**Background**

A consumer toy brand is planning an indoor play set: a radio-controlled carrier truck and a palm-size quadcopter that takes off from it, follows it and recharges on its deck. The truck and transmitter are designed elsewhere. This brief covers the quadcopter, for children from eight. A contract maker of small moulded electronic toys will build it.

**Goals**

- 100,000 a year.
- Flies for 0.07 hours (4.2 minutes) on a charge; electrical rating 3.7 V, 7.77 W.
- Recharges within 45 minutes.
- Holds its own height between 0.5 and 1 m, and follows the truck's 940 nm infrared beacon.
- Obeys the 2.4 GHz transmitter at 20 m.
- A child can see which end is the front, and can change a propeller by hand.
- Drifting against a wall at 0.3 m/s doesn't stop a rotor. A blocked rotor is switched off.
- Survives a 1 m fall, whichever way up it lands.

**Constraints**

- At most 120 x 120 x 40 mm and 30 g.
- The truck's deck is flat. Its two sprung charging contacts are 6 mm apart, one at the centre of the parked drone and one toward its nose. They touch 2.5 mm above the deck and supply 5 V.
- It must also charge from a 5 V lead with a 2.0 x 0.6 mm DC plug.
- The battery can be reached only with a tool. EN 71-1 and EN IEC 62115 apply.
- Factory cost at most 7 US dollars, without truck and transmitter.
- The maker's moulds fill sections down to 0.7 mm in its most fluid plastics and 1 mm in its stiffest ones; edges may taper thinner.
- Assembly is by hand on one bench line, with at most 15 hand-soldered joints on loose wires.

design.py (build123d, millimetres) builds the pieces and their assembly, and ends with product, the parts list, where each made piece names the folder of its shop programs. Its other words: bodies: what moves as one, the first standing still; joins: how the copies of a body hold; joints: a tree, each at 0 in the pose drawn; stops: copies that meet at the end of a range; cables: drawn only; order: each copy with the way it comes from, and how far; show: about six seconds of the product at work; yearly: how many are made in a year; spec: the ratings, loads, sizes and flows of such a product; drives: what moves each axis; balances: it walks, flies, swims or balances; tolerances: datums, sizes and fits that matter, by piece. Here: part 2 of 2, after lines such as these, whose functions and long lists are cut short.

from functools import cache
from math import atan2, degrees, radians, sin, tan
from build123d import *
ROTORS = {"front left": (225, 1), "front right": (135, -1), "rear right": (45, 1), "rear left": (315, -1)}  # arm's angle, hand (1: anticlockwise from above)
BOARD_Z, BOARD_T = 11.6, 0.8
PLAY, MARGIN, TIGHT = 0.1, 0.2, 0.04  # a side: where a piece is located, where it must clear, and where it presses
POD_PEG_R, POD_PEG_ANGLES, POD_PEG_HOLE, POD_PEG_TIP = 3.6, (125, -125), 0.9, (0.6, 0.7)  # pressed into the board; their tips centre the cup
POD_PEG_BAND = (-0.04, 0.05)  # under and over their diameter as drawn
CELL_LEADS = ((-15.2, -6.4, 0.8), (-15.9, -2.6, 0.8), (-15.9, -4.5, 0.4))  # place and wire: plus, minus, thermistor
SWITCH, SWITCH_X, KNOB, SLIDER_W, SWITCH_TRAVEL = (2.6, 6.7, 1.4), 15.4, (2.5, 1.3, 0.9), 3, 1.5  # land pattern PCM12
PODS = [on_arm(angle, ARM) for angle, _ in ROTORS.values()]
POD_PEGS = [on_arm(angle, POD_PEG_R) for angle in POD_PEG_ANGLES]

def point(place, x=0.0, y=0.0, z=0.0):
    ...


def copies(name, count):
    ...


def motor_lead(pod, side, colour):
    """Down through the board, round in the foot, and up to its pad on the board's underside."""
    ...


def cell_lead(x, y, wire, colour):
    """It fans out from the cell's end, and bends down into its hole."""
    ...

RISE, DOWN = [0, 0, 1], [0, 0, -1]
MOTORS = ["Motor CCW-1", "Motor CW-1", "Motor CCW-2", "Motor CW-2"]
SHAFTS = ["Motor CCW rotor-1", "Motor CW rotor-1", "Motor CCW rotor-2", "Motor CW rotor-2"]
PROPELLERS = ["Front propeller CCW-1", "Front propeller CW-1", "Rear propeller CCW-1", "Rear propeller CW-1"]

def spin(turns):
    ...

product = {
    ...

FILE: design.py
    # Rails: BAT, 3.7 V from the protected cell on two 0.8 mm leads, 2.1 A rated and 3.7 A with all motors at their limit. VM, the same
    # behind Q5, which only the power switch turns on; it runs to the motors on a plane of the board. CHARGE, 5 V and 0.35 A from the socket or
    # the two charge pins, each through a diode. SYS, 60 mA from CHARGE when it is there, otherwise from VM through Q7. +2V8, the same from
    # regulator U4 while VM is on, for controller U1, gyroscope U2, radio U3 and the sensors. The controller's firmware is no part of this design.
    # Charger U5 gives the cell 257 mA, reads the cell's own thermistor on the third lead, stops outside 0 to 45 C, and ends by current or by its timer.
    # Motors: low-side transistors Q1 to Q4 (5 A), a track along each arm and two leads each; 0.5 A rated, 1.5 A stalled. The controller reads each
    # one's current on a shunt, R41 to R44, limits its mean to 0.9 A, and cuts all four when one is blocked. No brakes or encoders.
    # Sensors: four beacon receivers and the height sensor stand in the board, and are read in turn through amplifier U6; Q6 pulses the height emitter.
    # Stop: the transmitter's button turns Q1 to Q4 off by radio. The power switch always cuts VM, and so does a plug in the socket.
    "cables": [
        *[motor_lead(pod, side, colour) for pod, (_, hand) in zip(PODS, ROTORS.values()) for side, colour in zip((1, -1), ("white", "black") if hand > 0 else ("red", "blue"))],
        *[cell_lead(*at, colour) for at, colour in zip(CELL_LEADS, ("red", "black", "yellow"))],
    ],
    "order": [
        {"put": ["Flight board-1"]},
        {"put": ["Power switch-1", "Power switch knob-1"], "from": RISE, "travel": 10},
        {"put": copies("Charge pin", 2), "from": RISE, "travel": 15},
        {"put": ["Charge socket-1", "Height emitter-1", "Height sensor-1", *copies("Beacon receiver", 4)], "from": DOWN, "travel": 10},
        *[step for name, pod, motor, shaft in zip(ROTORS, copies("Motor pod", 4), MOTORS, SHAFTS) for step in (
            {"group": f"{name} pod", "steps": [{"put": [pod]}, {"put": [motor, shaft], "from": DOWN, "travel": 25}]},
            {"put": [f"@{name} pod"], "from": RISE, "travel": 10})],
        {"put": copies("Cell pad", 2), "from": RISE, "travel": 25},
        {"put": ["Battery cell-1"], "from": RISE, "travel": 25},
        {"put": ["Upper shell-1"], "from": RISE, "travel": 25},
        {"group": "belly", "steps": [{"put": ["Lower shell-1"]}, {"put": copies("Sensor baffle", 2), "from": RISE, "travel": 15}]},
        {"put": ["@belly"], "from": DOWN, "travel": 20},
        {"put": copies("Shell screw", 4), "from": DOWN, "travel": 18},
        {"put": ["Canopy-1"], "from": RISE, "travel": 15},
        {"put": copies("Guard", 4), "from": RISE, "travel": 20},
        {"put": PROPELLERS, "from": RISE, "travel": 10},
    ],
    "show": [{"move": {"power": SWITCH_TRAVEL}, "seconds": 0.4}, {"move": {"power": 0}, "seconds": 0.4}, {"light": True, "seconds": 0.4},
             {"move": spin(1), "seconds": 1.3}, {"move": spin(9), "seconds": 3.5, "steady": True}],
    # The pegs keep the pod seated under thrust, so even the thinnest must grip the board.
    "tolerances": {"Motor pod": {"features": [{"at": point(peg, z=BOARD_Z + BOARD_T / 2), "d": POD_PEG_HOLE + 2 * TIGHT, "size": list(POD_PEG_BAND)} for peg in POD_PEGS]}},
    "spec": {"grams": 24, "size": [108, 108, 34.5], "volts": 3.7, "watts": 7.77, "run_hours": 0.07, "use": "toy, indoor", "drop_mm": 1000},
}
